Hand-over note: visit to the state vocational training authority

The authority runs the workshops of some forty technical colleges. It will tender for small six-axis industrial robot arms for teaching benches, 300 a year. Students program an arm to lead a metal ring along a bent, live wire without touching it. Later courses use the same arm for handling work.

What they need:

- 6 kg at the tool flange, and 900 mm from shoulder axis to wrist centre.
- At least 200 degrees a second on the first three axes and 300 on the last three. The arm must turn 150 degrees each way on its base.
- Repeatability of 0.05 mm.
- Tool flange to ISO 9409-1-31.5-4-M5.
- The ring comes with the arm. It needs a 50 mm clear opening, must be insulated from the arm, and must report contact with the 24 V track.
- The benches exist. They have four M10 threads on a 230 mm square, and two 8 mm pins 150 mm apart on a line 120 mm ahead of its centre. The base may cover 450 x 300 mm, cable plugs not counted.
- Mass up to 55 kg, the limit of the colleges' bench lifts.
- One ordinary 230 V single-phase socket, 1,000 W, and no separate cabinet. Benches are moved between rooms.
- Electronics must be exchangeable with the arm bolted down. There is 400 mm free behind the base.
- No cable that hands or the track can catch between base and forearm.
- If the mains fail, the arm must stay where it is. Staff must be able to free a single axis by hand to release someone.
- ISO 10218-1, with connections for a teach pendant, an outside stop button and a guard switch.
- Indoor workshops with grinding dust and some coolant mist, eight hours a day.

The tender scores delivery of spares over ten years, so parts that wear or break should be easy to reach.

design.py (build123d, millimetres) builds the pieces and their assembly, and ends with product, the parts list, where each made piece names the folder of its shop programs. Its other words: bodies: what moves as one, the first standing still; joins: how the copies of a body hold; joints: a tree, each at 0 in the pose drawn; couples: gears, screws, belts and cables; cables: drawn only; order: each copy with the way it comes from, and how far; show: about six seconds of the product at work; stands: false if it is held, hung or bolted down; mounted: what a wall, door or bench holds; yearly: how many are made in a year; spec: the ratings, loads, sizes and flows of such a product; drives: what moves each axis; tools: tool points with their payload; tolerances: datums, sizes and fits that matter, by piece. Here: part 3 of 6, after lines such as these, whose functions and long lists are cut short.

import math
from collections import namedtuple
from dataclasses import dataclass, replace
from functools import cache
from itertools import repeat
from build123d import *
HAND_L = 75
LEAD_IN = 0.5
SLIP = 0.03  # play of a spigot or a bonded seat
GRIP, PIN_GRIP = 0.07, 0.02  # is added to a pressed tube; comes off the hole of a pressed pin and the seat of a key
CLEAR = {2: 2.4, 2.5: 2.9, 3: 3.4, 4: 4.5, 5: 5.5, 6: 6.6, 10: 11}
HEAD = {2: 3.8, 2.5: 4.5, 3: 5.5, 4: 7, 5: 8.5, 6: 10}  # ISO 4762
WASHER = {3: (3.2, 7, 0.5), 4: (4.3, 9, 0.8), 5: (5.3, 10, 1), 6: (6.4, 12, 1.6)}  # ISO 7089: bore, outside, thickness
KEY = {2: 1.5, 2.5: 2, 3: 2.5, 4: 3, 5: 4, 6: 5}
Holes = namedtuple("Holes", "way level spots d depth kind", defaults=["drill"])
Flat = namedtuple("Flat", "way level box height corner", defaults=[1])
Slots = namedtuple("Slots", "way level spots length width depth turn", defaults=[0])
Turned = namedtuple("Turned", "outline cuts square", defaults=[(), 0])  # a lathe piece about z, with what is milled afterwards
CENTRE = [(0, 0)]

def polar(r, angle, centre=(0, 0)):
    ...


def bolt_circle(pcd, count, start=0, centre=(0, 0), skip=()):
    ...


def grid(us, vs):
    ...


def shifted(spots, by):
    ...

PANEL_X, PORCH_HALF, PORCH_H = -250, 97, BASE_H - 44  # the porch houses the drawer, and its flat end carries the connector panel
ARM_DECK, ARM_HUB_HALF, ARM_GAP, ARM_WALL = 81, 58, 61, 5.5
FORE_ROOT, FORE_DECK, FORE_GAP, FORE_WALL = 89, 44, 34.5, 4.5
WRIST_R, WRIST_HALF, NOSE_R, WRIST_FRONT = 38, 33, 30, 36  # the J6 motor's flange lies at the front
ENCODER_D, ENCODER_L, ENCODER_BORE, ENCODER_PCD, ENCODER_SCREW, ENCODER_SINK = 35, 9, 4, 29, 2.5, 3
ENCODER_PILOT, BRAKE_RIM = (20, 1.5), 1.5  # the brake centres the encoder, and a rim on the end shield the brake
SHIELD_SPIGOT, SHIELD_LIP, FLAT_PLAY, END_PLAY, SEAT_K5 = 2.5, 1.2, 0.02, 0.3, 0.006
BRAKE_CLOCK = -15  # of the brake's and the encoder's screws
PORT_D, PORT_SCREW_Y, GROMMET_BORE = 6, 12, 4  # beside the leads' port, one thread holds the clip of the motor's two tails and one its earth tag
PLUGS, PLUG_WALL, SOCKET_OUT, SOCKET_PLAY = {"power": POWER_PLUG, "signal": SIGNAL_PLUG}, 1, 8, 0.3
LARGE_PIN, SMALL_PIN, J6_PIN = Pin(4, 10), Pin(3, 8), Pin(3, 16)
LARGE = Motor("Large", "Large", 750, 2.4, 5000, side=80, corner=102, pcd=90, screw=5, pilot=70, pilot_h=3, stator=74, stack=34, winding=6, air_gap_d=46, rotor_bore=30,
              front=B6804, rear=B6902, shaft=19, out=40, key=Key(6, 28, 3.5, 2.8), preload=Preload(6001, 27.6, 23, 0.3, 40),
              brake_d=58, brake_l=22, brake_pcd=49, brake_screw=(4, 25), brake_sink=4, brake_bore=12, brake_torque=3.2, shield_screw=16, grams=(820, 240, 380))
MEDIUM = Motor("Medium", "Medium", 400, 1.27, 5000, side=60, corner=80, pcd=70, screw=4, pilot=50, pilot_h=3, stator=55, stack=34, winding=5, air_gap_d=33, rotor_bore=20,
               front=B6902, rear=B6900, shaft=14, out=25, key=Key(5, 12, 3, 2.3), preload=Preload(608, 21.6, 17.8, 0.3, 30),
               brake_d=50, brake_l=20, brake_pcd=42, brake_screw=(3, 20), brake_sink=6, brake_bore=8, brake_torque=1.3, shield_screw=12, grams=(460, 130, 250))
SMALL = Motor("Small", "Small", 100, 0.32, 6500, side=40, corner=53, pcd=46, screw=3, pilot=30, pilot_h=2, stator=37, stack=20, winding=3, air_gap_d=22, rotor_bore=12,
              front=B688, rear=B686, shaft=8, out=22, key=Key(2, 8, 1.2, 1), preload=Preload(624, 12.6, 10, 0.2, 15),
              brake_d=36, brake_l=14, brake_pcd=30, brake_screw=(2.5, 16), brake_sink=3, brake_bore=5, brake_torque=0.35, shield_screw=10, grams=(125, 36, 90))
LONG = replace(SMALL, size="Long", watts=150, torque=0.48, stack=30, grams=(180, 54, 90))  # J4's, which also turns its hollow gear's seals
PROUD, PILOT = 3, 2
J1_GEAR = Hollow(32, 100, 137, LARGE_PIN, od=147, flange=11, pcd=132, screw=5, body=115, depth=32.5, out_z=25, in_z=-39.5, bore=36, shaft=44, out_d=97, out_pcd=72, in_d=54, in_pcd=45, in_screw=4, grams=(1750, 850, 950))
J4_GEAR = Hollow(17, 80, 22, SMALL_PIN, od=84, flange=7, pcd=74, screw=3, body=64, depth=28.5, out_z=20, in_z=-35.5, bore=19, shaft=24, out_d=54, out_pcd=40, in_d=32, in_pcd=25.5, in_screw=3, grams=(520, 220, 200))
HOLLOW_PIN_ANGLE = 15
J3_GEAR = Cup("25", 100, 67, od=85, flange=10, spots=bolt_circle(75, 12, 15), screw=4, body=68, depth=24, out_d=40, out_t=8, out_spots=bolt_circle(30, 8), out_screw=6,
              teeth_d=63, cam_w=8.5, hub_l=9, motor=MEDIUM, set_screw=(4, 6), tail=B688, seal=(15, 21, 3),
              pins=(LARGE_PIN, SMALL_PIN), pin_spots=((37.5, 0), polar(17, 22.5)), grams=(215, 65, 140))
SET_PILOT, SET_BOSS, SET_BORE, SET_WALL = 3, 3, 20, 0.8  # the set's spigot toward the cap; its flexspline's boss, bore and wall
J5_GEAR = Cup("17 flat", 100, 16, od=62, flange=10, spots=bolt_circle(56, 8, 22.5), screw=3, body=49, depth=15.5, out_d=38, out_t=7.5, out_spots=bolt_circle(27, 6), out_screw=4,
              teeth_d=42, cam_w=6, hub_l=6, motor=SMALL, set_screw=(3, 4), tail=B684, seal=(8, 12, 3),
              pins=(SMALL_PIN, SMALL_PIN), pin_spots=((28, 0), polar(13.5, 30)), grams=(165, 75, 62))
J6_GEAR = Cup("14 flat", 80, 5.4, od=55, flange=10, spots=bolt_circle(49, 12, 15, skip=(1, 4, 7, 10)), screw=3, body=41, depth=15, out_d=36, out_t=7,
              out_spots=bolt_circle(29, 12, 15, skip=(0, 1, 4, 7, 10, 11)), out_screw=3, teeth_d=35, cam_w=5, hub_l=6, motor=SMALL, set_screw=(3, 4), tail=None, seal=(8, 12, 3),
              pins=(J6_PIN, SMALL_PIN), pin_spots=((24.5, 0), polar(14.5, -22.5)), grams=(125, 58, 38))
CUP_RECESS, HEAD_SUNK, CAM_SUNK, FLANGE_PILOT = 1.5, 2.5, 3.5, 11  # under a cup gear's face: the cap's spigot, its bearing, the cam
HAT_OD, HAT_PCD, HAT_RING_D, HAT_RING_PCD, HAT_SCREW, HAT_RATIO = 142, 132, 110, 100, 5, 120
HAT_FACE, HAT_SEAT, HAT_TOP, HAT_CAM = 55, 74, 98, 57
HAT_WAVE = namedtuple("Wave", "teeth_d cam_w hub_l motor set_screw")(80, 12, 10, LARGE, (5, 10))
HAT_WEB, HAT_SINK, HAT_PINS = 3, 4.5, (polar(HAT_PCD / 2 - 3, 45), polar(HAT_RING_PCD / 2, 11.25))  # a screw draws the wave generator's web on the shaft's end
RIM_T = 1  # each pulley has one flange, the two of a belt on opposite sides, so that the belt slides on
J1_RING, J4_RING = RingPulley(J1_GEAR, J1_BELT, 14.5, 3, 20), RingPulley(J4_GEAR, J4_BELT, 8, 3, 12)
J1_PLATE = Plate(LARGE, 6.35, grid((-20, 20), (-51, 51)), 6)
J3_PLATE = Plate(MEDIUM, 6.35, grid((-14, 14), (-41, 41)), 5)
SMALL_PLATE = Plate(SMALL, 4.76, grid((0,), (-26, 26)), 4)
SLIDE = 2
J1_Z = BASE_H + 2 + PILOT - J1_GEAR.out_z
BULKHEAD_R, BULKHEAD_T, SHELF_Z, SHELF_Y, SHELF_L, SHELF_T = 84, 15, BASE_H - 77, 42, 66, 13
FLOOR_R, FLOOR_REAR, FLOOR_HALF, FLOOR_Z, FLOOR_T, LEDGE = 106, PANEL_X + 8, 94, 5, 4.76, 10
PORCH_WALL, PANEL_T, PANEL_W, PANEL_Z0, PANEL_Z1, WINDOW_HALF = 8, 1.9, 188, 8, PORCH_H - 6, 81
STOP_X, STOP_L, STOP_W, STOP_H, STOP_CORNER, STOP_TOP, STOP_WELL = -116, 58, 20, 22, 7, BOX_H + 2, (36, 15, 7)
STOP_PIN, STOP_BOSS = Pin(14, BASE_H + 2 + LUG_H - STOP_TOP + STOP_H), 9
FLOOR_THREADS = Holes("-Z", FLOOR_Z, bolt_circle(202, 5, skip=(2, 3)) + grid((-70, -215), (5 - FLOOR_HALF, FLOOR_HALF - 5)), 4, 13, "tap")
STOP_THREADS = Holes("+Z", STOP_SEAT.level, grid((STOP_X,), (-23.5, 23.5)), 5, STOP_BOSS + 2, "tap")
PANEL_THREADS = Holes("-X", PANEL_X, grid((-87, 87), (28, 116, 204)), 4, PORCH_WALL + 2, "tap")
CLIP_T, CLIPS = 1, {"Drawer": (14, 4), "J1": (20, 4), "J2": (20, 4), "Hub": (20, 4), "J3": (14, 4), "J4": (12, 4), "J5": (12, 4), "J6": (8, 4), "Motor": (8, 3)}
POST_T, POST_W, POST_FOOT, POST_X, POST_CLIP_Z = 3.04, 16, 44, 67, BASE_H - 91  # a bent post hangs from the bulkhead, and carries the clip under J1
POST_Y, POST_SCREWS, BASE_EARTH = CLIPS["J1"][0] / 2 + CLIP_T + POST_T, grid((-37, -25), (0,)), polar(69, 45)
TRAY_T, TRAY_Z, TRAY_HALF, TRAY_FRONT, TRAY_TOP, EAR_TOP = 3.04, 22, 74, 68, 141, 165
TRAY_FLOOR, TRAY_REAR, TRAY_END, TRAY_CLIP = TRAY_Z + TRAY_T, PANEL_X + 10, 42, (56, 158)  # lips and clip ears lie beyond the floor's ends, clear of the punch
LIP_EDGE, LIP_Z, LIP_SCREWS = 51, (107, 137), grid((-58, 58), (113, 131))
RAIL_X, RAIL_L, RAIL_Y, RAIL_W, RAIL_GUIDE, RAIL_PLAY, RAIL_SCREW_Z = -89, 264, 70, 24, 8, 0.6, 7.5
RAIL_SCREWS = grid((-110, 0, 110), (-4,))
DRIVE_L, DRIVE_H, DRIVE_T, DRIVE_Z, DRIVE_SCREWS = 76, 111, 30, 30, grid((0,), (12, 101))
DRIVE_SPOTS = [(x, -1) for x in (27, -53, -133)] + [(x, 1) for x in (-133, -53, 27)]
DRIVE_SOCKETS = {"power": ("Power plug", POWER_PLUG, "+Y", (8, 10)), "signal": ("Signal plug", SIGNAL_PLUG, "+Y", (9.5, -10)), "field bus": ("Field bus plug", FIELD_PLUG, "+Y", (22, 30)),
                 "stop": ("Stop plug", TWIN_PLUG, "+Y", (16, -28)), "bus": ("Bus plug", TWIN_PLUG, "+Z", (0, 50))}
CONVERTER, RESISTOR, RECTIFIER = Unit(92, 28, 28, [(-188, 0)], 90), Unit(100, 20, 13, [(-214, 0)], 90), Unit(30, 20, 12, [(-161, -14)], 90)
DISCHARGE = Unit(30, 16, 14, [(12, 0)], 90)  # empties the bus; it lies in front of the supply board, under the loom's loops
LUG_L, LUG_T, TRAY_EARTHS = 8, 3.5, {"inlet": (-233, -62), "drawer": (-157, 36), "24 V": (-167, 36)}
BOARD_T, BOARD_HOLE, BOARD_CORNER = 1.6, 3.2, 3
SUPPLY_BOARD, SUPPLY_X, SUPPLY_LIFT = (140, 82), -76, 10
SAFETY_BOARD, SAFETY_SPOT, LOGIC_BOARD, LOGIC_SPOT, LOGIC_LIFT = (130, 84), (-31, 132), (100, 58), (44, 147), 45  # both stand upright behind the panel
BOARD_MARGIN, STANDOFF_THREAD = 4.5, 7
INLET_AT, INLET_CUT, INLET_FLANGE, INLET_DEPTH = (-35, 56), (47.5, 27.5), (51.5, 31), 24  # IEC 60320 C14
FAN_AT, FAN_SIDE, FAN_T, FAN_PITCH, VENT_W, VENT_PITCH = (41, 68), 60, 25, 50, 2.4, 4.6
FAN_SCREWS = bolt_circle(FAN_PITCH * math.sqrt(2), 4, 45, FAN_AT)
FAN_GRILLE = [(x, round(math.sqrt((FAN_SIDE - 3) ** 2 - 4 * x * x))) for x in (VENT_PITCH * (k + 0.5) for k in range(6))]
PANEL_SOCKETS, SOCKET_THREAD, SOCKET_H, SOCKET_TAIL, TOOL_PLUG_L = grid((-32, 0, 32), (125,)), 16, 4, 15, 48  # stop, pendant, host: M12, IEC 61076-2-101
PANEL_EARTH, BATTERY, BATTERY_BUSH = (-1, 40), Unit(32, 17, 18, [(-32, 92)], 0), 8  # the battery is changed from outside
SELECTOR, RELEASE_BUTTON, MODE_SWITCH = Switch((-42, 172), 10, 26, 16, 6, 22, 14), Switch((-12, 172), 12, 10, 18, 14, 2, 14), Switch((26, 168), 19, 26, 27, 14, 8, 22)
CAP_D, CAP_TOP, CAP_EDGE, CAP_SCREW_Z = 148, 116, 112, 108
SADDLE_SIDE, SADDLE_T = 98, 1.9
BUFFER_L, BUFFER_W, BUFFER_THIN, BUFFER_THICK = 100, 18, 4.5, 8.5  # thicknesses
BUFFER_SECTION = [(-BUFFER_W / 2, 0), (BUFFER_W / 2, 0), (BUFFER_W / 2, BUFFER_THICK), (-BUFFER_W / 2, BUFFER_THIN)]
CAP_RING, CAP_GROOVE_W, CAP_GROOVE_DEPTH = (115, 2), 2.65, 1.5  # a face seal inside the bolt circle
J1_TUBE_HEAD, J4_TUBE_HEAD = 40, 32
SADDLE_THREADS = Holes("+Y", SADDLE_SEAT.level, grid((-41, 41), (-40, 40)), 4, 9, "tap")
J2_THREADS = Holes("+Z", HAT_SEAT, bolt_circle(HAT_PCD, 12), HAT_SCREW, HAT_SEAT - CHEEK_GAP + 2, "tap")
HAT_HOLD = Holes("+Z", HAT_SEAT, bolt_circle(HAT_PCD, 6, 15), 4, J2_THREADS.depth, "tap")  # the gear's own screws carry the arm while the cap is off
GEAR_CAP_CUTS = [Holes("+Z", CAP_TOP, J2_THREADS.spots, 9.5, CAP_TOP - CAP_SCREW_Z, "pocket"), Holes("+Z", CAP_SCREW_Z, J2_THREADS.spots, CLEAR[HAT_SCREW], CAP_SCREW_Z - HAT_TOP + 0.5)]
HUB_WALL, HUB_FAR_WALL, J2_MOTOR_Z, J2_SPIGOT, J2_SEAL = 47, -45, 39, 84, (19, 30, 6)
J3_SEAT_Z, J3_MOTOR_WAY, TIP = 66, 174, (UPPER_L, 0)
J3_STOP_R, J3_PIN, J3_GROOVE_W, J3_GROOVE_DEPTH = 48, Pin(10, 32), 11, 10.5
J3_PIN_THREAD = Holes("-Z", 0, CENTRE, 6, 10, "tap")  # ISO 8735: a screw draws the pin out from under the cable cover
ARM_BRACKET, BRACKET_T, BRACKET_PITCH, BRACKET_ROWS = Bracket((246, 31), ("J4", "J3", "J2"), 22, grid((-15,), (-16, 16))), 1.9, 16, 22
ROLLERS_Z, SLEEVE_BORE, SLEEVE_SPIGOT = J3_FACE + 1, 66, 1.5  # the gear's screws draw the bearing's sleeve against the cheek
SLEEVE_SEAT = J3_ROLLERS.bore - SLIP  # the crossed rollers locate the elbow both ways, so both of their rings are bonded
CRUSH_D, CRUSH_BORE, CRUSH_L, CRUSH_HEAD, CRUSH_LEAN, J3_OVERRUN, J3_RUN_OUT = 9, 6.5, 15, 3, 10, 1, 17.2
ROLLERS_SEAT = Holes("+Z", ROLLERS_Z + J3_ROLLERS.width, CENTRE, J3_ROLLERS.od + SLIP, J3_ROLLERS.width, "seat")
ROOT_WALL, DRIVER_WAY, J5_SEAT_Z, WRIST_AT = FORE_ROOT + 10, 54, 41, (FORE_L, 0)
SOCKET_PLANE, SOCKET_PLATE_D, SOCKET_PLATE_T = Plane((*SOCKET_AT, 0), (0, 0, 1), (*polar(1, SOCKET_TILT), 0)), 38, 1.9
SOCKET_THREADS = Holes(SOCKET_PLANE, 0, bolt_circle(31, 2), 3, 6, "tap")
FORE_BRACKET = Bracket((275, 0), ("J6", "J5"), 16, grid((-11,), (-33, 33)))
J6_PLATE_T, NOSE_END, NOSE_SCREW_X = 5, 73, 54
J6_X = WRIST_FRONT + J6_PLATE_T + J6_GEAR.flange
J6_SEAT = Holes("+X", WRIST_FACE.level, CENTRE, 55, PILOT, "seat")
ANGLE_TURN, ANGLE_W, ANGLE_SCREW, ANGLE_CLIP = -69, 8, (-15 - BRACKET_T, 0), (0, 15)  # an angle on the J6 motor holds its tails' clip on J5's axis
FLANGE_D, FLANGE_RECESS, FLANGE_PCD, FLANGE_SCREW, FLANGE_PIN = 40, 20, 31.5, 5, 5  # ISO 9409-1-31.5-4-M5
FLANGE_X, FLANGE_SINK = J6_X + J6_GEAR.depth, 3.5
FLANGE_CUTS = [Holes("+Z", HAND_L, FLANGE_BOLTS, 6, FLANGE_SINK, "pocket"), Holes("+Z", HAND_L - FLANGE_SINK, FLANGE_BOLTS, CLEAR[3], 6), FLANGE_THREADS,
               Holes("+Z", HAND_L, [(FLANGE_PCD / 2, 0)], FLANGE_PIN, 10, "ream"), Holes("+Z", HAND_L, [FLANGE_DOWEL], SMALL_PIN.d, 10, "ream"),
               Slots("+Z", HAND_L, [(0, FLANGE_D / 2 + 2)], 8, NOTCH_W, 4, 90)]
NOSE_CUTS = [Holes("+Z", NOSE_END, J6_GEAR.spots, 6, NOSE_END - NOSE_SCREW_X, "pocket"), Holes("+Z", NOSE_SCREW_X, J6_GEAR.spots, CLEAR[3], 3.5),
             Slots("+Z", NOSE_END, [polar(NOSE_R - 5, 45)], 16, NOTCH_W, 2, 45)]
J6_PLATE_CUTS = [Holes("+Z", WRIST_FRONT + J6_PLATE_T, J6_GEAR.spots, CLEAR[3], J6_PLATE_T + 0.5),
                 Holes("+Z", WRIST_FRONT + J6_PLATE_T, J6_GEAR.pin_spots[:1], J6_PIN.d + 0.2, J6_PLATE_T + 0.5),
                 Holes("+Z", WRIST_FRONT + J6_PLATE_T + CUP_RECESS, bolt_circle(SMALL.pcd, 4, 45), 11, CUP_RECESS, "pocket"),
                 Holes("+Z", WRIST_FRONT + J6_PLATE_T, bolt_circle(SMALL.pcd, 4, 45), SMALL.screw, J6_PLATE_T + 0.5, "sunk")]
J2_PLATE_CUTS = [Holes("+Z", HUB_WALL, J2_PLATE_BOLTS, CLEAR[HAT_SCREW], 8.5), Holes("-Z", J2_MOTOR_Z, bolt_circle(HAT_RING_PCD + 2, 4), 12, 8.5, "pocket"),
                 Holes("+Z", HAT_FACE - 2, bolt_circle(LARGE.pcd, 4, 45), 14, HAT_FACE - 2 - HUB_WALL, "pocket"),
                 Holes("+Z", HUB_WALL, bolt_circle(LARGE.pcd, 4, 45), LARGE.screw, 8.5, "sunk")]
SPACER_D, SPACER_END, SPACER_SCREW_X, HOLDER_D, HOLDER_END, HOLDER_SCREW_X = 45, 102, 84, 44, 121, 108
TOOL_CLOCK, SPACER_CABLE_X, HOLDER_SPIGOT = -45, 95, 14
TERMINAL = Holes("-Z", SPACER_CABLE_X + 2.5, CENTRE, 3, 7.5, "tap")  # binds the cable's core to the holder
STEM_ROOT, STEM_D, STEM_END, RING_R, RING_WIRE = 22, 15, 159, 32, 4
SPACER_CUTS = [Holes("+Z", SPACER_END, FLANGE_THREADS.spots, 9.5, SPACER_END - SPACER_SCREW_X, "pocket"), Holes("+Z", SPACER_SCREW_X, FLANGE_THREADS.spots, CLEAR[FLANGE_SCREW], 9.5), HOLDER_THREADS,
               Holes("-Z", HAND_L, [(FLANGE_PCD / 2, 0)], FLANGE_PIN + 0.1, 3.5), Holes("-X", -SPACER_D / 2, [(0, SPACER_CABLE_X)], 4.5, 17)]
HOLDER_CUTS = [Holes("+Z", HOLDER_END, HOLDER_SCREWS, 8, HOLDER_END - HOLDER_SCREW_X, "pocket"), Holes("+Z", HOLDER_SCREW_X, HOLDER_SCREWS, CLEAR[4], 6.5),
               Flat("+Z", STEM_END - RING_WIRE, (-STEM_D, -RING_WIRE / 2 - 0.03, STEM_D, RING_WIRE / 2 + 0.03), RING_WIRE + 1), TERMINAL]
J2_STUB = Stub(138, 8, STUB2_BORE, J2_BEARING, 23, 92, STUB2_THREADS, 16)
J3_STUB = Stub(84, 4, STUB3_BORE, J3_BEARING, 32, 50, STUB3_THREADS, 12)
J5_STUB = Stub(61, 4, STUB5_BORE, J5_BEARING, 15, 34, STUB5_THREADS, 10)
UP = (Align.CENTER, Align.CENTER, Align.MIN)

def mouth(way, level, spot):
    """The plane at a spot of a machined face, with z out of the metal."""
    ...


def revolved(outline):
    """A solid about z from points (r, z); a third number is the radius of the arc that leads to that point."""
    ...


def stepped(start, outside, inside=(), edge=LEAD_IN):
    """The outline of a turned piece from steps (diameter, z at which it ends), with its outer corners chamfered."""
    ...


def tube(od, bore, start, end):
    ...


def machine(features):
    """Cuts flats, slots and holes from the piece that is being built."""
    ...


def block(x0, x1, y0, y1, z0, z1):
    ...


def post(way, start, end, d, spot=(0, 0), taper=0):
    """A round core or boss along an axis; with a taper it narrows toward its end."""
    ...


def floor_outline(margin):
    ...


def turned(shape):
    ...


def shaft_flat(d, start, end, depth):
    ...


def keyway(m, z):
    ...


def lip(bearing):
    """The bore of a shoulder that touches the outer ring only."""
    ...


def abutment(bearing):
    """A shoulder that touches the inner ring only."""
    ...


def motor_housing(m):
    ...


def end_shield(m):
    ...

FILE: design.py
def motor_shaft(m):
    tail = m.back - m.brake_l + 1
    outline = stepped(tail - ENCODER_L + 1, [
        (ENCODER_BORE - SLIP, tail), (m.brake_bore - SLIP, m.room_end - m.rear.width - 1), (m.rear.bore + SEAT_K5, m.room_end), (abutment(m.rear), m.room_end + 3),
        (m.rotor_bore - SLIP, m.stack_top), (m.rotor_bore + 2, m.stack_top + 2), (abutment(m.front), -m.front.width), (m.front.bore + SEAT_K5, 1), (m.shaft - SLIP, m.out)], edge=0.3)
    end = [Holes("+Z", m.out, CENTRE, m.screw, 15, "tap")] * (m is LARGE)
    return Turned(outline, [keyway(m, m.key_z), shaft_flat(m.brake_bore, tail - 2, m.back - 1, m.brake_flat), *end])


def cam_top(g):
    return g.flange - (0.5 if g is J3_GEAR else CAM_SUNK)


def head_seat(g):
    """Where the input shaft's upper bearing starts."""
    return g.flange + (SET_PILOT + 0.5 if g is J3_GEAR else -HEAD_SUNK)


def cap_face(g):
    return g.flange + g.screw + SET_PILOT * (g is J3_GEAR)


def input_keys(g):
    """The middles of an input shaft's keys: in the wave generator, and in the pulley, level with the motor's."""
    return cam_top(g) - g.cam_w - g.hub_l + g.motor.key.length / 2, g.motor.key_z + (ARM_DECK - J3_SEAT_Z if g is J3_GEAR else FORE_DECK - J5_SEAT_Z)


def cap_top(g):
    return head_seat(g) + g.motor.front.width + END_PLAY + g.seal[2]


def input_shaft(g):
    """Carries a cup gear's wave generator and pulley, in the gear's frame. The seal runs on the ground bearing seat."""
    m, floor, keys = g.motor, g.out_t - g.depth, input_keys(g)
    outline = stepped(floor - g.tail.width, [
        (g.tail.bore + SEAT_K5, floor), (abutment(g.tail), floor + 1.5), (m.shaft - SLIP, cam_top(g)), (abutment(m.front), head_seat(g)),
        (m.front.bore + SEAT_K5, cap_top(g)), (m.shaft - SLIP, keys[1] + m.out - m.key_z)], edge=0.3)
    return Turned(outline, [keyway(m, z) for z in keys])


def input_cap(g):
    """J3's is centred on the gear's spigot, J5's in the gear's recess."""
    od, top, face = g.motor.front.od, cap_top(g), cap_face(g)
    bores = [(od + SLIP, top - g.seal[2]), (g.seal[1], top)]
    if g is J3_GEAR:
        outline = stepped(g.flange, [(g.od - 0.5, face), (od + 8, top)], [(g.teeth_d + 4, head_seat(g)), *bores])
    else:
        outline = stepped(head_seat(g), [(od + 8, g.flange - CUP_RECESS), (g.teeth_d + 4 - SLIP, g.flange), (g.od, face), (od + 8, top)], bores)
    return Turned(outline, [Holes("+Z", face, g.spots, CLEAR[g.screw], face - g.flange + 0.5)])


def stub_screws(s):
    (x, y), = s.bore.spots
    return [(u - x, v - y) for u, v in s.threads.spots]


def stub(s):
    shoulder = s.reach - s.bearing.width - END_PLAY
    outline = stepped(-s.t, [(s.flange, 0), (s.bore.d - SLIP, shoulder - 2), (min(s.bore.d, s.bearing.land) - 1, shoulder), (s.bearing.bore + SEAT_K5, s.reach)], [(s.way, s.reach)])
    flare = [(s.way / 2, 3 - s.t), (s.way / 2 + 3, -s.t, 3)]  # the cables bend over it
    if s is J3_STUB:  # the coil slides over its inner mouth too
        outline[-4:-2] = [(s.way / 2 + 3, s.reach), (s.way / 2, s.reach - 3, 3)]
    return Turned(outline[:-2] + flare, [Holes("-Z", -s.t, stub_screws(s), CLEAR[s.threads.d], s.t + 0.5)])


def cable_tube(g, head, collar, bore, end):
    """Lines a hollow gear's spinning shaft, in the gear's frame. Both mouths are rounded for the loom."""
    seat, r = g.out_z + 3, bore / 2
    outside = stepped(end, [(g.bore - 2, seat - 1.5), (collar, seat), (head + GRIP, seat + 5)], [(bore, seat + 5)], 0.3)[:-4]
    return Turned(outside + [(r + 3, seat + 5), (r, seat + 2, 3), (r, end + 0.8), (r + 0.8, end, 0.8)])


def pitch_r(belt):
    return belt.teeth * belt.tooth.pitch / (2 * math.pi)


def pulley_r(belt):
    return pitch_r(belt) - belt.tooth.line


def cut_teeth(belt, start, end):
    with BuildSketch(Plane.XY.offset(start)) as grooves:
        with PolarLocations(pulley_r(belt), belt.teeth):
            SlotOverall(2 * belt.tooth.depth, belt.tooth.groove)
    extrude(grooves.sketch, end - start, dir=(0, 0, 1), mode=Mode.SUBTRACT)


def ring_blank(ring):
    g = ring.gear
    outline = stepped(-ring.length, [(2 * pulley_r(ring.belt), PILOT - ring.collar), (ring.belt.rim, PILOT)], [(g.bore, 0), (g.in_d, PILOT)], 0.3)
    return Turned(outline, [Holes("-Z", -ring.length, bolt_circle(g.in_pcd, 6), CLEAR[g.in_screw], ring.length + 0.5)])


def ring_pulley(ring):
    with BuildPart() as pulley:
        add(turned(ring_blank(ring)))
        cut_teeth(ring.belt, -ring.length, PILOT - ring.collar)
    return pulley.part


def gear_cap_outline():
    r, room, rise = CAP_D / 2 - 0.05, HAT_RING_D / 2, CAP_TOP - CAP_EDGE
    return [(0, CAP_SCREW_Z + 1), (room, CAP_SCREW_Z + 1), (room, HAT_TOP), (r - LEAD_IN, HAT_TOP), (r, HAT_TOP + LEAD_IN), (r, CAP_EDGE), (0, CAP_TOP, (r * r + rise * rise) / (2 * rise))]


GEAR_CAP = Turned(gear_cap_outline(), GEAR_CAP_CUTS)
J3_SLEEVE = Turned(stepped(ROLLERS_Z, [(SLEEVE_SEAT, ROLLERS_SEAT.level), (J3_GEAR.od, ARM_GAP), (J3_GEAR.body - SLIP, ARM_GAP + SLEEVE_SPIGOT)], [(SLEEVE_BORE, ARM_GAP + SLEEVE_SPIGOT)], 0.3),
                   [Holes("+Z", ARM_GAP, J3_GEAR.spots, J3_GEAR.screw, 9.2, "tap"), Holes("+Z", ARM_GAP, J3_GEAR.pin_spots[:1], CLEAR[LARGE_PIN.d], 2, "pocket")])
J3_CLAMP_RING = Turned(stepped(-SET_PILOT, [(SET_BORE - SLIP, SET_BOSS), (J3_GEAR.out_d, J3_GEAR.out_t)], [(0, SET_BOSS - 1), (lip(J3_GEAR.tail) + 1, SET_BOSS), (J3_GEAR.tail.od, J3_GEAR.out_t)]),
                       [Holes("+Z", J3_GEAR.out_t, spots, CLEAR[d], J3_GEAR.out_t - SET_BOSS + 0.5) for spots, d in ((J3_GEAR.out_spots, J3_GEAR.out_screw), (J3_GEAR.pin_spots[1:], SMALL_PIN.d))])
J3_BUFFER = Turned(stepped(0, [(CRUSH_D, CRUSH_L)], edge=0.2), [Holes("+Z", CRUSH_L, CENTRE, CRUSH_BORE, CRUSH_L - CRUSH_HEAD, "pocket")])
J1_TUBE, J4_TUBE = cable_tube(J1_GEAR, J1_TUBE_HEAD, 46, 30, -61), cable_tube(J4_GEAR, J4_TUBE_HEAD, 34, 14.5, -51)
J2_PLATE = Turned(stepped(J2_MOTOR_Z, [(HAT_RING_D, HUB_WALL), (J2_SPIGOT - SLIP, HAT_FACE - 2)],
                          [(LARGE.pilot, J2_MOTOR_Z + 3.5), (J2_SEAL[1], J2_MOTOR_Z + 3.5 + J2_SEAL[2]), (J2_SEAL[0] + 7, J2_MOTOR_Z + 4.7 + J2_SEAL[2]), (J2_SEAL[1] + 16, HAT_FACE - 2)]), J2_PLATE_CUTS)
J6_SEAL_X = WRIST_FRONT + SMALL.pilot_h + END_PLAY
J6_PLATE = Turned(stepped(WRIST_FRONT, [(J6_SEAT.d - SLIP, J6_SEAT.level + END_PLAY), (2 * NOSE_R, WRIST_FRONT + J6_PLATE_T), (J6_GEAR.teeth_d + 4 - SLIP, WRIST_FRONT + J6_PLATE_T + CUP_RECESS)],
                          [(SMALL.pilot, J6_SEAL_X), (J6_GEAR.seal[1], J6_SEAL_X + J6_GEAR.seal[2]), (SMALL.shaft + 2, WRIST_FRONT + J6_PLATE_T + CUP_RECESS)]), J6_PLATE_CUTS)
NOSE = Turned(stepped(J6_X - J6_GEAR.flange + END_PLAY, [(2 * NOSE_R, NOSE_END)], [(J6_GEAR.od + 0.4, J6_X), (J6_GEAR.body, NOSE_END)]), NOSE_CUTS)
FLANGE = Turned(stepped(FLANGE_X - PILOT, [(FLANGE_PILOT - SLIP, FLANGE_X), (FLANGE_D, HAND_L)], [(0, HAND_L - 4), (FLANGE_RECESS, HAND_L)]), FLANGE_CUTS)
SPACER = Turned(stepped(HAND_L - 3, [(FLANGE_RECESS - 0.1, HAND_L), (SPACER_D, SPACER_END)], [(HOLDER_SPIGOT, SPACER_END)]), SPACER_CUTS)
HOLDER_STEPS = stepped(TERMINAL.level, [(HOLDER_SPIGOT - 0.1, SPACER_END), (HOLDER_D, HOLDER_END), (STEM_D, STEM_END)])
HOLDER = Turned([(STEM_ROOT / 2, HOLDER_END) if corner == (STEM_D / 2, HOLDER_END) else corner for corner in HOLDER_STEPS], HOLDER_CUTS)


def make_large_motor_housing():
    return turned(motor_housing(LARGE))


def make_large_end_shield():
    return turned(end_shield(LARGE))


def make_large_motor_shaft():
    return turned(motor_shaft(LARGE))


def make_medium_motor_housing():
    return turned(motor_housing(MEDIUM))


def make_medium_end_shield():
    return turned(end_shield(MEDIUM))


def make_medium_motor_shaft():
    return turned(motor_shaft(MEDIUM))


def make_small_motor_housing():
    return turned(motor_housing(SMALL))


def make_small_end_shield():
    return turned(end_shield(SMALL))


def make_small_motor_shaft():
    return turned(motor_shaft(SMALL))


def make_long_motor_housing():
    return turned(motor_housing(LONG))


def make_long_motor_shaft():
    return turned(motor_shaft(LONG))


def make_j3_input_shaft():
    return turned(input_shaft(J3_GEAR))


def make_j3_input_cap():
    return turned(input_cap(J3_GEAR))


def make_j3_bearing_sleeve():
    return turned(J3_SLEEVE)


def make_j3_clamp_ring():
    return turned(J3_CLAMP_RING)


def make_j5_input_shaft():
    return turned(input_shaft(J5_GEAR))


def make_j5_input_cap():
    return turned(input_cap(J5_GEAR))


def make_j2_bearing_stub():
    return turned(stub(J2_STUB))


def make_j3_bearing_stub():
    return turned(stub(J3_STUB))


def make_j5_bearing_stub():
    return turned(stub(J5_STUB))


def make_j1_cable_tube():
    return turned(J1_TUBE)


def make_j1_ring_pulley():
    return ring_pulley(J1_RING)


def make_j4_cable_tube():
    return turned(J4_TUBE)


def make_j4_ring_pulley():
    return ring_pulley(J4_RING)


def make_shoulder_gear_cap():
    with BuildPart() as cap:
        add(turned(GEAR_CAP))
        add(tube(sum(CAP_RING) + CAP_GROOVE_W, sum(CAP_RING) - CAP_GROOVE_W, HAT_TOP, HAT_TOP + CAP_GROOVE_DEPTH), mode=Mode.SUBTRACT)
    return cap.part


def make_j2_motor_plate():
    return turned(J2_PLATE)


def make_j6_motor_plate():
    return turned(J6_PLATE)


def make_wrist_nose():
    return turned(NOSE)


def make_tool_flange():
    return turned(FLANGE)


def make_tool_spacer():
    return turned(SPACER)


def make_ring_holder():
    return turned(HOLDER)


def make_wire_ring():
    with BuildPart() as ring:
        Torus(RING_R, RING_WIRE / 2)
    return ring.part


# ---------------------------------------------------------------- plates, stops and boards


def plate_outline(p):
    """A square with two slotted ears."""
    with BuildSketch() as outline:
        RectangleRounded(p.motor.side + 2, p.motor.side + 2, p.motor.side / 8)
        RectangleRounded(2 * (p.slots[-1][0] + SLIDE + p.screw + 1), 2 * (p.slots[-1][1] + p.screw + 1), 3)
        with Locations(*p.slots):
            SlotCenterToCenter(2 * SLIDE, CLEAR[p.screw], mode=Mode.SUBTRACT)
    return outline.sketch


def plate_cuts(p):
    return [Holes("-Z", 0, CENTRE, p.motor.pilot, p.t + 0.5, "seat"), Holes("+Z", p.t, bolt_circle(p.motor.pcd, 4, 45), p.motor.screw, p.t + 0.5, "sunk")]


def plate(outline, t, cuts=()):
    with BuildPart() as piece:
        extrude(outline, t, dir=(0, 0, 1))
        machine(cuts)
    return piece.part


def make_j1_motor_plate():
    return plate(plate_outline(J1_PLATE), J1_PLATE.t, plate_cuts(J1_PLATE))


def make_j3_motor_plate():
    return plate(plate_outline(J3_PLATE), J3_PLATE.t, plate_cuts(J3_PLATE))


def make_small_motor_plate():
    return plate(plate_outline(SMALL_PLATE), SMALL_PLATE.t, plate_cuts(SMALL_PLATE))


def lug_screws(u):
    return [spot for centre in u.spots for spot in bolt_circle(u.length + LUG_L, 2, u.turn, centre)]


def board_holes(size, centre=(0, 0)):
    return grid(*((c - s / 2 + BOARD_MARGIN, c + s / 2 - BOARD_MARGIN) for s, c in zip(size, centre)))


RAILS_AT = [Pos(RAIL_X, way * RAIL_Y, FLOOR_Z) * Rot(0, 0, 90 - 90 * way) for way in (1, -1)]
BOTTOM_CUTS = [Holes("-Z", 0, FLOOR_THREADS.spots, FLOOR_THREADS.d, FLOOR_T + 0.5, "sunk"),
               Holes("-Z", 0, [(RAIL_X + x, way * (RAIL_Y + y)) for way in (1, -1) for x, y in RAIL_SCREWS], 4, FLOOR_T + 1.5, "tap")]
RAIL_SEAT = TRAY_Z - FLOOR_Z
RAIL_CUTS = [Flat("+Z", RAIL_SEAT, (-RAIL_L / 2 - 2, -RAIL_W / 2 - 2, RAIL_L / 2 + 2, TRAY_HALF + TRAY_T + RAIL_PLAY - RAIL_Y), RAIL_GUIDE + 1),
             Holes("+Z", RAIL_SEAT, RAIL_SCREWS, 8, RAIL_SEAT - RAIL_SCREW_Z, "pocket"), Holes("+Z", RAIL_SCREW_Z, RAIL_SCREWS, CLEAR[4], RAIL_SCREW_Z + 0.5)]
BOARD_SCREWS = board_holes(SAFETY_BOARD[::-1], SAFETY_SPOT) + board_holes(LOGIC_BOARD[::-1], LOGIC_SPOT)


def make_drawer_rail():
    return plate(pierced(RAIL_L, RAIL_W, 2), RAIL_SEAT + RAIL_GUIDE, RAIL_CUTS)


def make_bottom_plate():
    return plate(floor_outline(0), FLOOR_T, BOTTOM_CUTS)


def make_connector_panel():
    """x across the base, y up, z inward"""
    with BuildSketch() as panel:
        with Locations((0, (PANEL_Z0 + PANEL_Z1) / 2)):
            RectangleRounded(PANEL_W, PANEL_Z1 - PANEL_Z0, 6)
        with Locations(INLET_AT):
            RectangleRounded(*INLET_CUT, 1.5, mode=Mode.SUBTRACT)
        for spots, d in (([*PANEL_THREADS.spots, PANEL_EARTH, *FAN_SCREWS, *LIP_SCREWS], CLEAR[4]), (PANEL_SOCKETS, SOCKET_THREAD + 0.3), (BOARD_SCREWS + lug_screws(BATTERY), CLEAR[3]),
                         (BATTERY.spots, BATTERY_BUSH + 0.5), *(([s.at], s.bush + 0.3) for s in (SELECTOR, RELEASE_BUTTON, MODE_SWITCH))):
            with Locations(*spots):
                Circle(d / 2, mode=Mode.SUBTRACT)
        for x, length in FAN_GRILLE:
            with Locations((FAN_AT[0] - x, FAN_AT[1]), (FAN_AT[0] + x, FAN_AT[1])):
                SlotOverall(length, VENT_W, rotation=90, mode=Mode.SUBTRACT)
    return plate(panel.sketch, PANEL_T)


def pierced(length, width, corner, spots=(), d=0):
    with BuildSketch() as outline:
        RectangleRounded(length, width, corner)
        for spot in spots:
            with Locations(spot):
                Circle(d / 2, mode=Mode.SUBTRACT)
    return outline.sketch


def make_saddle_plate():
    return plate(pierced(SADDLE_SIDE, SADDLE_SIDE, 6, SADDLE_THREADS.spots, CLEAR[4]), SADDLE_T)


def make_socket_plate():
    with BuildSketch() as disc:
        Circle(SOCKET_PLATE_D / 2)
        Circle(SOCKET_THREAD / 2 + 0.15, mode=Mode.SUBTRACT)
        with Locations(*SOCKET_THREADS.spots):
            Circle(CLEAR[3] / 2, mode=Mode.SUBTRACT)
    return plate(disc.sketch, SOCKET_PLATE_T)


def clip_eye(kind):
    """The middle of a P-clip's eye, from its screw."""
    eye, d = CLIPS[kind]
    return Vector(eye / 2 + CLIP_T + d + 1, 0, eye / 2 + CLIP_T)


def flange(corners, *holes):
    """A flat of a bent piece. Its first two corners lie on the bend, and the others are rounded; holes are (spots, diameter)."""
    with BuildSketch() as flat:
        Polygon(*corners, align=None)
        fillet([v for v in flat.vertices() if min(math.dist((v.X, v.Y), end) for end in corners[:2]) > 0.01], 2)
        for spots, d in holes:
            with Locations(*spots):
                Circle(d / 2, mode=Mode.SUBTRACT)
    return flat.sketch


def quarter_bend(t, width):
    """Along y, from a flat on z = 0 that comes from -x, up to one that ends on x = 0. Its inside radius is the thickness."""
    with BuildPart() as bend:
        with BuildSketch(Plane.XZ), Locations((-2 * t, 2 * t)):
            Circle(2 * t)
            Circle(t, mode=Mode.SUBTRACT)
            Rectangle(2 * t, 2 * t, align=(Align.MIN, Align.MAX), mode=Mode.INTERSECT)
        extrude(amount=width / 2, both=True)
    return bend.part


Angle = namedtuple("Angle", "t width foot upright")  # the upright's outline: y across, and the height


def strip(t, width, length):
    return [(-2 * t, -width / 2), (-2 * t, width / 2), (-length, width / 2), (-length, -width / 2)]


def tab(t, width, height):
    return [(-width / 2, 2 * t), (width / 2, 2 * t), (width / 2, height), (-width / 2, height)]


def bent_angle(a):
    with BuildPart() as angle:
        extrude(a.foot, a.t, dir=(0, 0, 1))
        add(quarter_bend(a.t, a.width))
        extrude(Plane.YZ * a.upright, a.t, dir=(-1, 0, 0))
    return angle.part


POST_CLIP = (clip_eye("J1").X - POST_X, J1_Z - BULKHEAD_T - POST_CLIP_Z)


def loom_post():
    y, z = POST_CLIP
    upright = tab(POST_T, POST_W, z + 7)[:3] + [(y - 8, z + 7), (y - 8, z - 8), (-POST_W / 2, z - 18)]
    return Angle(POST_T, POST_W, flange(strip(POST_T, POST_W, POST_FOOT), (POST_SCREWS, CLEAR[4])), flange(upright, ([POST_CLIP], CLEAR[4])))


def socket_spot(b, axis, job):
    return BRACKET_PITCH * (b.axes.index(axis) - (len(b.axes) - 1) / 2), b.row + BRACKET_ROWS * (job == "power")

def socket_bracket(b):
    t, width, (x, y) = BRACKET_T, BRACKET_PITCH * len(b.axes) + 2, b.screws[-1]
    foot = strip(t, width, 6 - x)
    if y > width / 2:  # it bridges the window
        foot[2:] = [(x + 4.5, y + 5), (x - 5, y + 5), (x - 5, -y - 5), (x + 4.5, -y - 5)]
    with BuildSketch() as upright:
        add(flange(tab(t, width, b.row + BRACKET_ROWS + 10)))
        for job, plug in PLUGS.items():
            with Locations(*(socket_spot(b, axis, job) for axis in b.axes)):
                RectangleRounded(plug.width + SOCKET_PLAY, plug.height + SOCKET_PLAY, 0.6, mode=Mode.SUBTRACT)
    return Angle(t, width, flange(foot, (b.screws, CLEAR[4])), upright.sketch)


def wrist_angle():
    t = BRACKET_T
    return Angle(t, ANGLE_W, flange(strip(t, ANGLE_W, 3.7 - ANGLE_SCREW[0]), ([ANGLE_SCREW], CLEAR[3])), flange(tab(t, ANGLE_W, ANGLE_CLIP[1] + 4), ([ANGLE_CLIP], CLEAR[3])))


def make_loom_post():
    return bent_angle(loom_post())


def make_upper_arm_socket_bracket():
    return bent_angle(socket_bracket(ARM_BRACKET))


def make_forearm_socket_bracket():
    return bent_angle(socket_bracket(FORE_BRACKET))


def make_wrist_clip_angle():
    return bent_angle(wrist_angle())


def tray_floor():
    with BuildSketch() as floor:
        with Locations(((TRAY_REAR + TRAY_END) / 2, 0)):
            Rectangle(TRAY_END - TRAY_REAR, 2 * (TRAY_HALF - TRAY_T))
        with Locations(*board_holes(SUPPLY_BOARD, (SUPPLY_X, 0)), *(spot for u in (CONVERTER, RESISTOR, RECTIFIER, DISCHARGE) for spot in lug_screws(u))):
            Circle(CLEAR[3] / 2, mode=Mode.SUBTRACT)
        with Locations(*TRAY_EARTHS.values()):
            Circle(CLEAR[4] / 2, mode=Mode.SUBTRACT)
    return floor.sketch


def tray_wall():
    """x, and the height."""
    low, screws = TRAY_Z + 2 * TRAY_T, [spot for x, _ in DRIVE_SPOTS[:3] for spot in shifted(DRIVE_SCREWS, (x, DRIVE_Z))]
    with BuildSketch() as wall:
        ear = [(TRAY_FRONT, EAR_TOP), (TRAY_END + 6, EAR_TOP), (TRAY_END + 6, TRAY_TOP)]
        add(flange([(TRAY_REAR, low), (TRAY_FRONT, low), *ear, (TRAY_REAR, TRAY_TOP)], ([*screws, TRAY_CLIP], CLEAR[4])))
        with Locations((PANEL_X + 2 * TRAY_T, LIP_Z[0])):
            Rectangle(2 * TRAY_T, LIP_Z[1] - LIP_Z[0], align=(Align.MIN, Align.MIN))
    return wall.sketch


def tray_lip():
    """y, and the height."""
    (z0, z1), y = LIP_Z, TRAY_HALF - TRAY_T
    return flange([(y, z0), (y, z1), (LIP_EDGE, z1), (LIP_EDGE, z0)], (LIP_SCREWS[2:], CLEAR[5]))


def make_drawer_tray():
    t, out = TRAY_T, TRAY_HALF + TRAY_T
    with BuildPart() as tray:
        add(Pos((TRAY_REAR + TRAY_END) / 2, out, TRAY_Z) * Rot(0, 0, 90) * quarter_bend(t, TRAY_END - TRAY_REAR))
        extrude(Plane.XZ.offset(-TRAY_HALF) * tray_wall(), t, dir=(0, 1, 0))
        add(Plane((PANEL_X, out, sum(LIP_Z) / 2), (-1, 0, 0), (0, -1, 0)).location * quarter_bend(t, LIP_Z[1] - LIP_Z[0]))
        extrude(Plane.YZ.offset(PANEL_X) * tray_lip(), t, dir=(1, 0, 0))
        mirror(about=Plane.XZ)
        extrude(Plane.XY.offset(TRAY_Z) * tray_floor(), t, dir=(0, 0, 1))
    return tray.part


STOP_CUTS = [Slots("+Z", STOP_H, CENTRE, *STOP_WELL, 90), Holes("+Z", STOP_H, [(0, y) for _, y in STOP_THREADS.spots], CLEAR[STOP_THREADS.d], STOP_H + 0.5),
             Holes("-Z", 0, CENTRE, STOP_PIN.d, STOP_H - STOP_WELL[2] + 1, "seat")]
J1_STOP_PIN = Turned(stepped(0, [(STOP_PIN.d + 2 * PIN_GRIP, STOP_PIN.length)], edge=1))


def make_j1_stop_block():
    return plate(pierced(STOP_W, STOP_L, STOP_CORNER), STOP_H, STOP_CUTS)


def make_j1_stop_pin():
    return turned(J1_STOP_PIN)


def make_j2_buffer():
    with BuildPart() as buffer:
        with BuildSketch(Plane.YZ):
            Polygon(*BUFFER_SECTION, align=None)
        extrude(amount=BUFFER_L / 2, both=True)
    return buffer.part


def make_j3_buffer():
    return turned(J3_BUFFER)


def board(size):
    return plate(pierced(*size, BOARD_CORNER, board_holes(size), BOARD_HOLE), BOARD_T)


def make_supply_board():
    return board(SUPPLY_BOARD)


def make_controller_board():
    return board(LOGIC_BOARD)


def make_safety_board():
    return board(SAFETY_BOARD)


# ---------------------------------------------------------------- bought parts


def screw(outline, key, top, depth):
    with BuildPart() as part:
        add(revolved(outline))
        with BuildSketch(Plane.XY.offset(top)):
            RegularPolygon(key / 2, 6, major_radius=False)
        extrude(amount=-depth, mode=Mode.SUBTRACT)
    return part.part


def shank(d, length):
    return [(0, -length), (0.38 * d, -length), (d / 2, 0.12 * d - length)]


def cap_screw(d, length):
    r = HEAD[d] / 2
    return screw(shank(d, length) + [(d / 2, 0), (r, 0), (r, 0.9 * d), (r - 0.08 * d, d), (0, d)], KEY[d], d, 0.55 * d)


def button_screw(d, length):
    return screw(shank(d, length) + [(d / 2, 0), (0.95 * d, 0), (0.95 * d, 0.08 * d), (0.42 * d, 0.55 * d, 1.2 * d), (0, 0.55 * d)], 0.62 * d, 0.55 * d, 0.33 * d)


def sunk_screw(d, length):
    return screw(shank(d, length) + [(d / 2, -0.62 * d), (1.12 * d, 0), (0, 0)], 0.62 * d, 0, 0.44 * d)


def set_screw(d, length):
    return screw(shank(d, length) + [(d / 2, 0), (0, 0)], d / 2, 0, 0.5 * d)


def washer(d):
    bore, od, t = WASHER[d]
    return tube(od, bore, 0, t)


def dowel(d, length):
    return revolved(stepped(0, [(d + 0.012, length)]))


def diamond_pin(d, length):
    """Its head bears on two lands only and is free along x, so that it clocks a hub which a spigot centres."""
    with BuildPart() as pin:
        add(revolved(stepped(0, [(d + 0.012, length / 2), (d - SLIP, length)])))
        with BuildSketch(Plane.XY.offset(length / 2)):
            Circle(d)
            Polygon((0.36 * d, 0), (0, 0.72 * d), (-0.36 * d, 0), (0, -0.72 * d), align=None, mode=Mode.SUBTRACT)
        extrude(amount=length / 2, mode=Mode.SUBTRACT)
    return pin.part


def pull_dowel():
    return turned(Turned(stepped(0, [(J3_PIN.d + 0.012, J3_PIN.length)]), [J3_PIN_THREAD]))


def parallel_key(key):
    with BuildPart() as part:
        with BuildSketch():
            SlotOverall(key.length, key.width)
        extrude(amount=key.width)
        chamfer(part.edges().filter_by(Plane.XY), 0.06 * key.width)
    return part.part


def wave_washer(w):
    rims = [Edge.make_spline([(*polar(d / 2, a), 1.5 * w.t * (1 + math.cos(math.radians(3 * a)))) for a in range(0, 360, 10)], periodic=True) for d in (w.bore, w.od)]
    with BuildPart() as spring:
        extrude(Face.make_surface_from_curves(*rims), w.t, dir=(0, 0, 1))
    return spring.part


def hexagon(across, length, bore, stud=0):
    """A nut or standoff; with a stud it is tapped at the top only."""
    with BuildPart() as part:
        with BuildSketch():
            RegularPolygon(across / 2, 6, major_radius=False)
        extrude(amount=length)
        machine([Holes("+Z", length, CENTRE, bore, STANDOFF_THREAD if stud else length)])
        if stud:
            add(post("Z", 0, -stud, bore))
    return part.part


def raceway(b, play):
    """The balls are one band on the outer ring, which runs in the inner ring's groove"""
    return [(b.land + play, (b.width + play) / 3), (0.6 * b.land + 0.4 * b.bore + play, (2 * b.width - play) / 3), (b.land + play, b.width)]


def inner_ring(b):
    return revolved(stepped(0, raceway(b, 0), [(b.bore, b.width)], 0))


def outer_ring(b):
    with BuildPart() as ring:
        add(revolved(stepped(0, [(b.od, b.width)], raceway(b, 0.1), 0)))
        chamfer(ring.edges().filter_by(GeomType.CIRCLE).group_by(SortBy.RADIUS)[-1], 0.3)
    return ring.part


def o_ring(bore, cord):
    with BuildPart() as ring:
        Torus((bore + cord) / 2, cord / 2)
    return ring.part


def shaft_seal(bore, od, width):
    """Open toward +z."""
    r, rim, t = bore / 2, od / 2 + 0.1, (od - bore) / 8
    return revolved([(r + 0.7 * t, 0), (rim, 0), (rim, width), (rim - t, width), (rim - t, t), (r + 1.5 * t, t), (r + 1.5 * t, 0.85 * width), (r + 0.4 * t, 0.85 * width), (r, 0.65 * width)])


def stator(m):
    low, ends = m.stack_top - m.stack, m.stack_top + m.winding
    return revolved(stepped(low - m.winding, [(m.stator - 5, low), (m.stator - 2 * SLIP, m.stack_top), (m.stator - 5, ends)],
                            [(m.air_gap_d + 3, low), (m.air_gap_d + 0.6, m.stack_top), (m.air_gap_d + 3, ends)]))


def rotor(m):
    return tube(m.air_gap_d - 0.6, m.rotor_bore, m.stack_top - m.stack, m.stack_top)


def brake_threads(m):
    return Holes("-Z", m.back - m.brake_l, bolt_circle(ENCODER_PCD, 2, 90 + BRAKE_CLOCK), ENCODER_SCREW, 5.5)


def brake_body(m):
    rear, spots, d = m.back - m.brake_l, bolt_circle(m.brake_pcd, 3, BRAKE_CLOCK), m.brake_screw[0]
    outline = stepped(rear, [(m.brake_d - SLIP, m.back)],
                      [(ENCODER_PILOT[0], rear + PILOT), (m.brake_bore + 2, m.back - 7), (m.brake_pcd - d - 3, m.back - 2), (m.brake_bore + 4, m.back)], 0)
    return turned(Turned(outline, [Holes("-Z", rear, spots, CLEAR[d], m.brake_l), Holes("-Z", rear, spots, HEAD[d] + 0.4, m.brake_sink), brake_threads(m)]))


def brake_disc(m):
    with BuildPart() as disc:
        add(tube(m.brake_pcd - m.brake_screw[0] - 4, m.brake_bore, m.back - 6.9, m.back - 2.1))
        add(block(m.brake_bore / 2 - m.brake_flat + FLAT_PLAY, m.brake_bore / 2 + 1, -m.brake_bore / 2, m.brake_bore / 2, m.back - 6.9, m.back - 2.1))
    return disc.part


def encoder_housing():
    spots = bolt_circle(ENCODER_PCD, 2, 90 + BRAKE_CLOCK)
    d, high = ENCODER_PILOT
    outline = stepped(-ENCODER_L, [(ENCODER_D, 0), (d - SLIP, high)], [(0, 1.2 - ENCODER_L), (22, -1), (ENCODER_BORE + 2, 0), (d - 4, high)], 0)
    return turned(Turned(outline, [Holes("-Z", -ENCODER_L, spots, CLEAR[ENCODER_SCREW], ENCODER_L), Holes("-Z", -ENCODER_L, spots, HEAD[ENCODER_SCREW] + 0.4, ENCODER_SINK)]))


def encoder_disc():
    return revolved(stepped(-6.5, [(20, -5.5), (8, -1.6)], [(ENCODER_BORE, -1.6)], 0))


def plug_insert(p, play):
    """The mating outline, keyed by one cut corner."""
    with BuildSketch() as outline:
        Rectangle(p.width - 2 * (PLUG_WALL + play), p.height - 2 * (PLUG_WALL + play))
        chamfer(outline.vertices().group_by(Axis.Y)[-1].sort_by(Axis.X)[-1], 1.4)
    return outline.sketch


def socket_room(p):
    """Under a socket's mouth on z = 0: the room for the plug, and windows for its latches."""
    with BuildPart() as room:
        extrude(plug_insert(p, 0), -p.depth)
        add(block(-1.7, 1.7, -p.height / 2, p.height / 2, -4.5, -1.9))
    return room.part


def bracket_socket(p):
    """It snaps into its bracket from behind."""
    x = p.width / 2
    with BuildPart() as socket:
        extrude(pierced(p.width, p.height, 0.8), -p.socket_l)
        extrude(Pos(0, 0, -SOCKET_OUT - BRACKET_T) * pierced(p.width + 2.4, p.height + 2.4, 0.8), -1.2)
        with BuildSketch(Plane.XZ):
            Polygon((-x - 0.7, 0.1 - SOCKET_OUT), (x + 0.7, 0.1 - SOCKET_OUT), (x, 3 - SOCKET_OUT), (-x, 3 - SOCKET_OUT), align=None)
        extrude(amount=2, both=True)
        add(socket_room(p), mode=Mode.SUBTRACT)
    return socket.part


def latching_plug(p):
    """Two square latches hold it until they are pressed."""
    y = p.height / 2 - PLUG_WALL
    with BuildPart() as plug:
        extrude(pierced(p.width - 0.6, p.height - 0.6, 0.8), p.hood)
        extrude(plug_insert(p, 0.1), 0.3 - p.depth)
        with BuildSketch(Plane.YZ):
            Polygon((y + 0.5, -2), (-y - 0.5, -2), (0.2 - y, -4.3), (y - 0.2, -4.3), align=None)
        extrude(amount=1.3, both=True)
        extrude(plug_insert(p, 0.8), -p.depth, mode=Mode.SUBTRACT)
    return plug.part


def grommet():
    return revolved(stepped(-1.5, [(PORT_D + 0.2, 0), (PORT_D + 2, 0.6)], [(GROMMET_BORE, 0.6)], 0))


DRIVE_THREADS = Holes("-Z", 0, DRIVE_SCREWS, 4, 7)


def drive_socket(name):
    _, _, way, spot = DRIVE_SOCKETS[name]
    return mouth(way, DRIVE_T, spot).location if way == "+Z" else mouth(way, DRIVE_H, spot).location * Rot(0, 0, 90)


def servo_drive():
    """Its cold plate lies on z = 0, with y up."""
    with BuildPart() as drive:
        Box(DRIVE_L, DRIVE_H, DRIVE_T, align=(Align.CENTER, Align.MIN, Align.MIN))
        chamfer(drive.edges().filter_by(Axis.Y).group_by(Axis.Z)[-1], 1)
        add([drive_socket(name) * socket_room(plug) for name, (_, plug, _, _) in DRIVE_SOCKETS.items()], mode=Mode.SUBTRACT)
        machine([DRIVE_THREADS])
    return drive.part


def pin_seat(pin, way, level, spot):
    return Holes(way, level, [spot], pin.d - PIN_GRIP, pin.length / 2)


def pin_bore(pin, way, level, spot):
    """H7, for a diamond pin's head."""
    return Holes(way, level, [spot], pin.d, pin.length / 2 + 1, "seat")


def hollow_pins(g):
    """Of the housing, and of the output."""
    return pin_seat(g.pin, "-Z", 0, polar(g.pcd / 2, HOLLOW_PIN_ANGLE)), pin_bore(g.pin, "+Z", g.out_z, polar(g.out_pcd / 2, HOLLOW_PIN_ANGLE))


def cup_pins(g):
    """J6's housing seats on its input side."""
    faces = ("+Z", g.flange) if g is J6_GEAR else ("-Z", 0), ("-Z", -g.depth)
    return [pin_seat(pin, *face, spot) for pin, face, spot in zip(g.pins, faces, g.pin_spots)]


def hollow_threads(g):
    """Of the output, and of the input shaft."""
    return Holes("+Z", g.out_z, bolt_circle(g.out_pcd, 12), g.screw, 1.8 * g.screw), Holes("-Z", g.in_z, bolt_circle(g.in_pcd, 6), g.in_screw, 2 * g.in_screw)


def hollow_housing(g):
    top = g.out_z - PROUD
    outline = stepped(-g.depth, [(g.body - SLIP, 0), (g.od, g.flange), (g.body, top)], [(g.in_d + 0.1, 6 - g.depth), (g.out_d + 0.1, top)])
    return turned(Turned(outline, [Holes("+Z", g.flange, bolt_circle(g.pcd, 12), CLEAR[g.screw], g.flange), hollow_pins(g)[0]]))


def hollow_output(g):
    outline = stepped(8 - g.depth, [(g.out_d - SLIP, g.out_z)], [(g.out_d - 3, g.out_z - 12), (g.shaft + 0.1, g.out_z)], 0.3)
    return turned(Turned(outline, [hollow_threads(g)[0], hollow_pins(g)[1]]))


def hollow_input(g):
    outline = stepped(g.in_z, [(g.in_d - SLIP, 9 - g.depth), (g.out_d - 3.2, 9 - g.depth + g.flange), (g.shaft, g.out_z + 1)], [(g.bore, g.out_z + 1)], 0.3)
    return turned(Turned(outline, hollow_threads(g)[1:]))


def cup_threads(g):
    return Holes("-Z", -g.depth, g.out_spots, g.out_screw, g.out_t - 1)


def cup_housing(g):
    outline = stepped(PROUD - g.depth, [(g.body - SLIP, 0), (g.od, g.flange)],
                      [(g.out_d + 0.1, g.out_t - g.depth - 1.1), (max(g.teeth_d, g.out_d) + 0.2, g.flange - CUP_RECESS - 0.5), (g.teeth_d + 4, g.flange)], 0.3)
    return turned(Turned(outline, [Holes("+Z", g.flange, g.spots, CLEAR[g.screw], g.flange), cup_pins(g)[0]]))


def cup_output(g):
    floor, top = g.out_t - g.depth, g.flange - CAM_SUNK
    centre = [(0, floor - g.tail.width - 1), (lip(g.tail) + 1, floor - g.tail.width), (g.tail.od, floor)] if g.tail else [(FLANGE_PILOT, PROUD - g.depth), (0, floor)]
    outline = stepped(-g.depth, [(g.out_d - SLIP, floor - 1), (g.teeth_d, top)], centre + [(g.teeth_d - 1.6, top)], 0.3)
    return turned(Turned(outline, [cup_threads(g), cup_pins(g)[1]]))


def set_spline(g):
    outline = stepped(0, [(g.od - SLIP, g.flange), (g.teeth_d + 4 - SLIP, g.flange + SET_PILOT)], [(g.teeth_d + 0.2, g.flange + SET_PILOT)], 0.3)
    return turned(Turned(outline, [Holes("+Z", g.flange, g.spots, CLEAR[g.screw], g.flange), cup_pins(g)[0]]))


def set_flexspline(g):
    floor = SET_BOSS - g.depth
    outline = stepped(-g.depth, [(g.out_d, floor - SET_WALL), (g.teeth_d, g.flange)], [(SET_BORE, floor), (g.teeth_d - 2 * SET_WALL, g.flange)], 0)
    return turned(Turned(outline, [Holes("-Z", -g.depth, g.out_spots, CLEAR[g.out_screw], SET_BOSS), cup_pins(g)[1]]))


def hub_keyway(m, start, end):
    return block(0, m.shaft / 2 + m.key.hub, -m.key.width / 2, m.key.width / 2, start, end)


def key_top(m):
    return m.shaft / 2 - m.key.shaft + m.key.width


def hub_thread(g):
    """Of the set screw that bears on the key in a wave generator's hub."""
    return Holes("+X", g.motor.shaft / 2 + g.motor.key.hub + g.set_screw[1], [(0, g.cam_w + g.hub_l / 2)], g.set_screw[0], g.set_screw[1] + 0.5)


def wave_generator(g, web=0):
    end = g.cam_w + g.hub_l
    with BuildPart() as cam:
        add(revolved(stepped(0, [(g.teeth_d - 1.7, g.cam_w), (2 * hub_thread(g).level, end + web)], [(g.motor.shaft, end)] + [(CLEAR[g.motor.screw], end + web)] * bool(web), 0.3)))
        add(hub_keyway(g.motor, 0, end), mode=Mode.SUBTRACT)
        machine([hub_thread(g)])
    return cam.part


HAT_THREADS = Holes("-Z", HAT_FACE, bolt_circle(HAT_RING_PCD, 16), HAT_SCREW, 11)
HAT_PIN_SEATS = pin_seat(LARGE_PIN, "-Z", HAT_SEAT, HAT_PINS[0]), pin_bore(LARGE_PIN, "-Z", HAT_FACE, HAT_PINS[1])


def hat_housing():
    outer, inner, cup = HAT_OD / 2 - SLIP / 2, HAT_RING_D / 2 + 0.05, HAT_WAVE.teeth_d / 2
    outline = [(inner, HAT_SEAT), (outer - LEAD_IN, HAT_SEAT), (outer, HAT_SEAT + LEAD_IN), (outer, HAT_TOP), (cup - 0.8, HAT_TOP), (cup - 0.8, HAT_CAM), (cup, HAT_CAM), (cup, HAT_TOP - 4), (inner, HAT_TOP - 4)]
    holes = [Holes("+Z", HAT_TOP, h.spots, CLEAR[h.d], HAT_TOP - HAT_SEAT) for h in (J2_THREADS, HAT_HOLD)]
    return turned(Turned(outline, [*holes, Holes("+Z", HAT_TOP, HAT_HOLD.spots, HEAD[HAT_HOLD.d] + 0.6, HAT_SINK), HAT_PIN_SEATS[0]]))


def hat_output():
    top = HAT_TOP - 4.1
    return turned(Turned(stepped(HAT_FACE, [(HAT_RING_D - SLIP, top)], [(HAT_WAVE.teeth_d + 0.2, top)]), [HAT_THREADS, HAT_PIN_SEATS[1]]))


def pulley_thread(belt, m):
    return Holes("+X", pulley_r(belt), CENTRE, m.screw, pulley_r(belt) - key_top(m) + 0.3)


def pulley(belt, m):
    half = belt.face / 2
    with BuildPart() as wheel:
        add(revolved(stepped(-half - RIM_T, [(belt.rim, -half), (2 * pulley_r(belt), half)], [(m.shaft, half)], 0)))
        cut_teeth(belt, -half, half)
        add(hub_keyway(m, -half - RIM_T, half), mode=Mode.SUBTRACT)
        machine([pulley_thread(belt, m)])
    return wheel.part


def timing_belt(belt):
    """Round a pulley at the origin and another at x = span."""
    t, land = belt.tooth, pulley_r(belt)
    r = land - t.depth + t.groove / 2
    wrap = [90 + 360 * k / belt.teeth for k in range(belt.teeth // 2 + 1)]
    teeth = [*(polar(r, a) for a in wrap), *(polar(r, a + 180, (belt.span, 0)) for a in wrap), *grid(range(t.pitch, belt.span, t.pitch), (-r, r))]
    with BuildPart() as band:
        with BuildSketch(Plane.XY.offset(-belt.width / 2)):
            with Locations((belt.span / 2, 0)):
                SlotCenterToCenter(belt.span, 2 * (land + t.back))
                SlotCenterToCenter(belt.span, 2 * land, mode=Mode.SUBTRACT)
            with Locations(*teeth):
                Circle(t.groove / 2 - 0.1)
        extrude(amount=belt.width)
    return band.part


def p_clip(kind):
    eye, d = clip_eye(kind), CLIPS[kind][1]
    with BuildPart() as clip:
        with BuildSketch(Plane.XZ):
            with Locations((eye.X, eye.Z)):
                Circle(eye.Z)
            with Locations((-d, 0)):
                Rectangle(eye.X + d, CLIP_T, align=(Align.MIN, Align.MIN))
            with Locations((eye.X, eye.Z)):
                Circle(eye.Z - CLIP_T, mode=Mode.SUBTRACT)
        extrude(amount=0.9 * d, both=True)
        machine([Holes("+Z", CLIP_T, CENTRE, CLEAR[d], CLIP_T)])
    return clip.part


def blanking_plug():
    """Oversize for a cored hole, with a bead behind the wall."""
    return revolved(stepped(-10.5, [(DRIVER_WAY + 3, -8), (DRIVER_WAY + 2, 0), (DRIVER_WAY + 4, 1.5)], [(DRIVER_WAY - 5, -0.5), (0, 1.5)]))


def module(u):
    with BuildPart() as unit:
        Box(u.length, u.width, u.height, align=UP)
        chamfer(unit.edges().group_by(Axis.Z)[-1], 1)
        Box(u.length + 2 * LUG_L, 12, LUG_T, align=UP)
        machine([Holes("+Z", LUG_T, bolt_circle(u.length + LUG_L, 2), CLEAR[3], LUG_T)])
    return unit.part


def battery_box():
    with BuildPart() as box:
        add([module(BATTERY), post("Z", 0, -PANEL_T - 2, BATTERY_BUSH)])
    return box.part
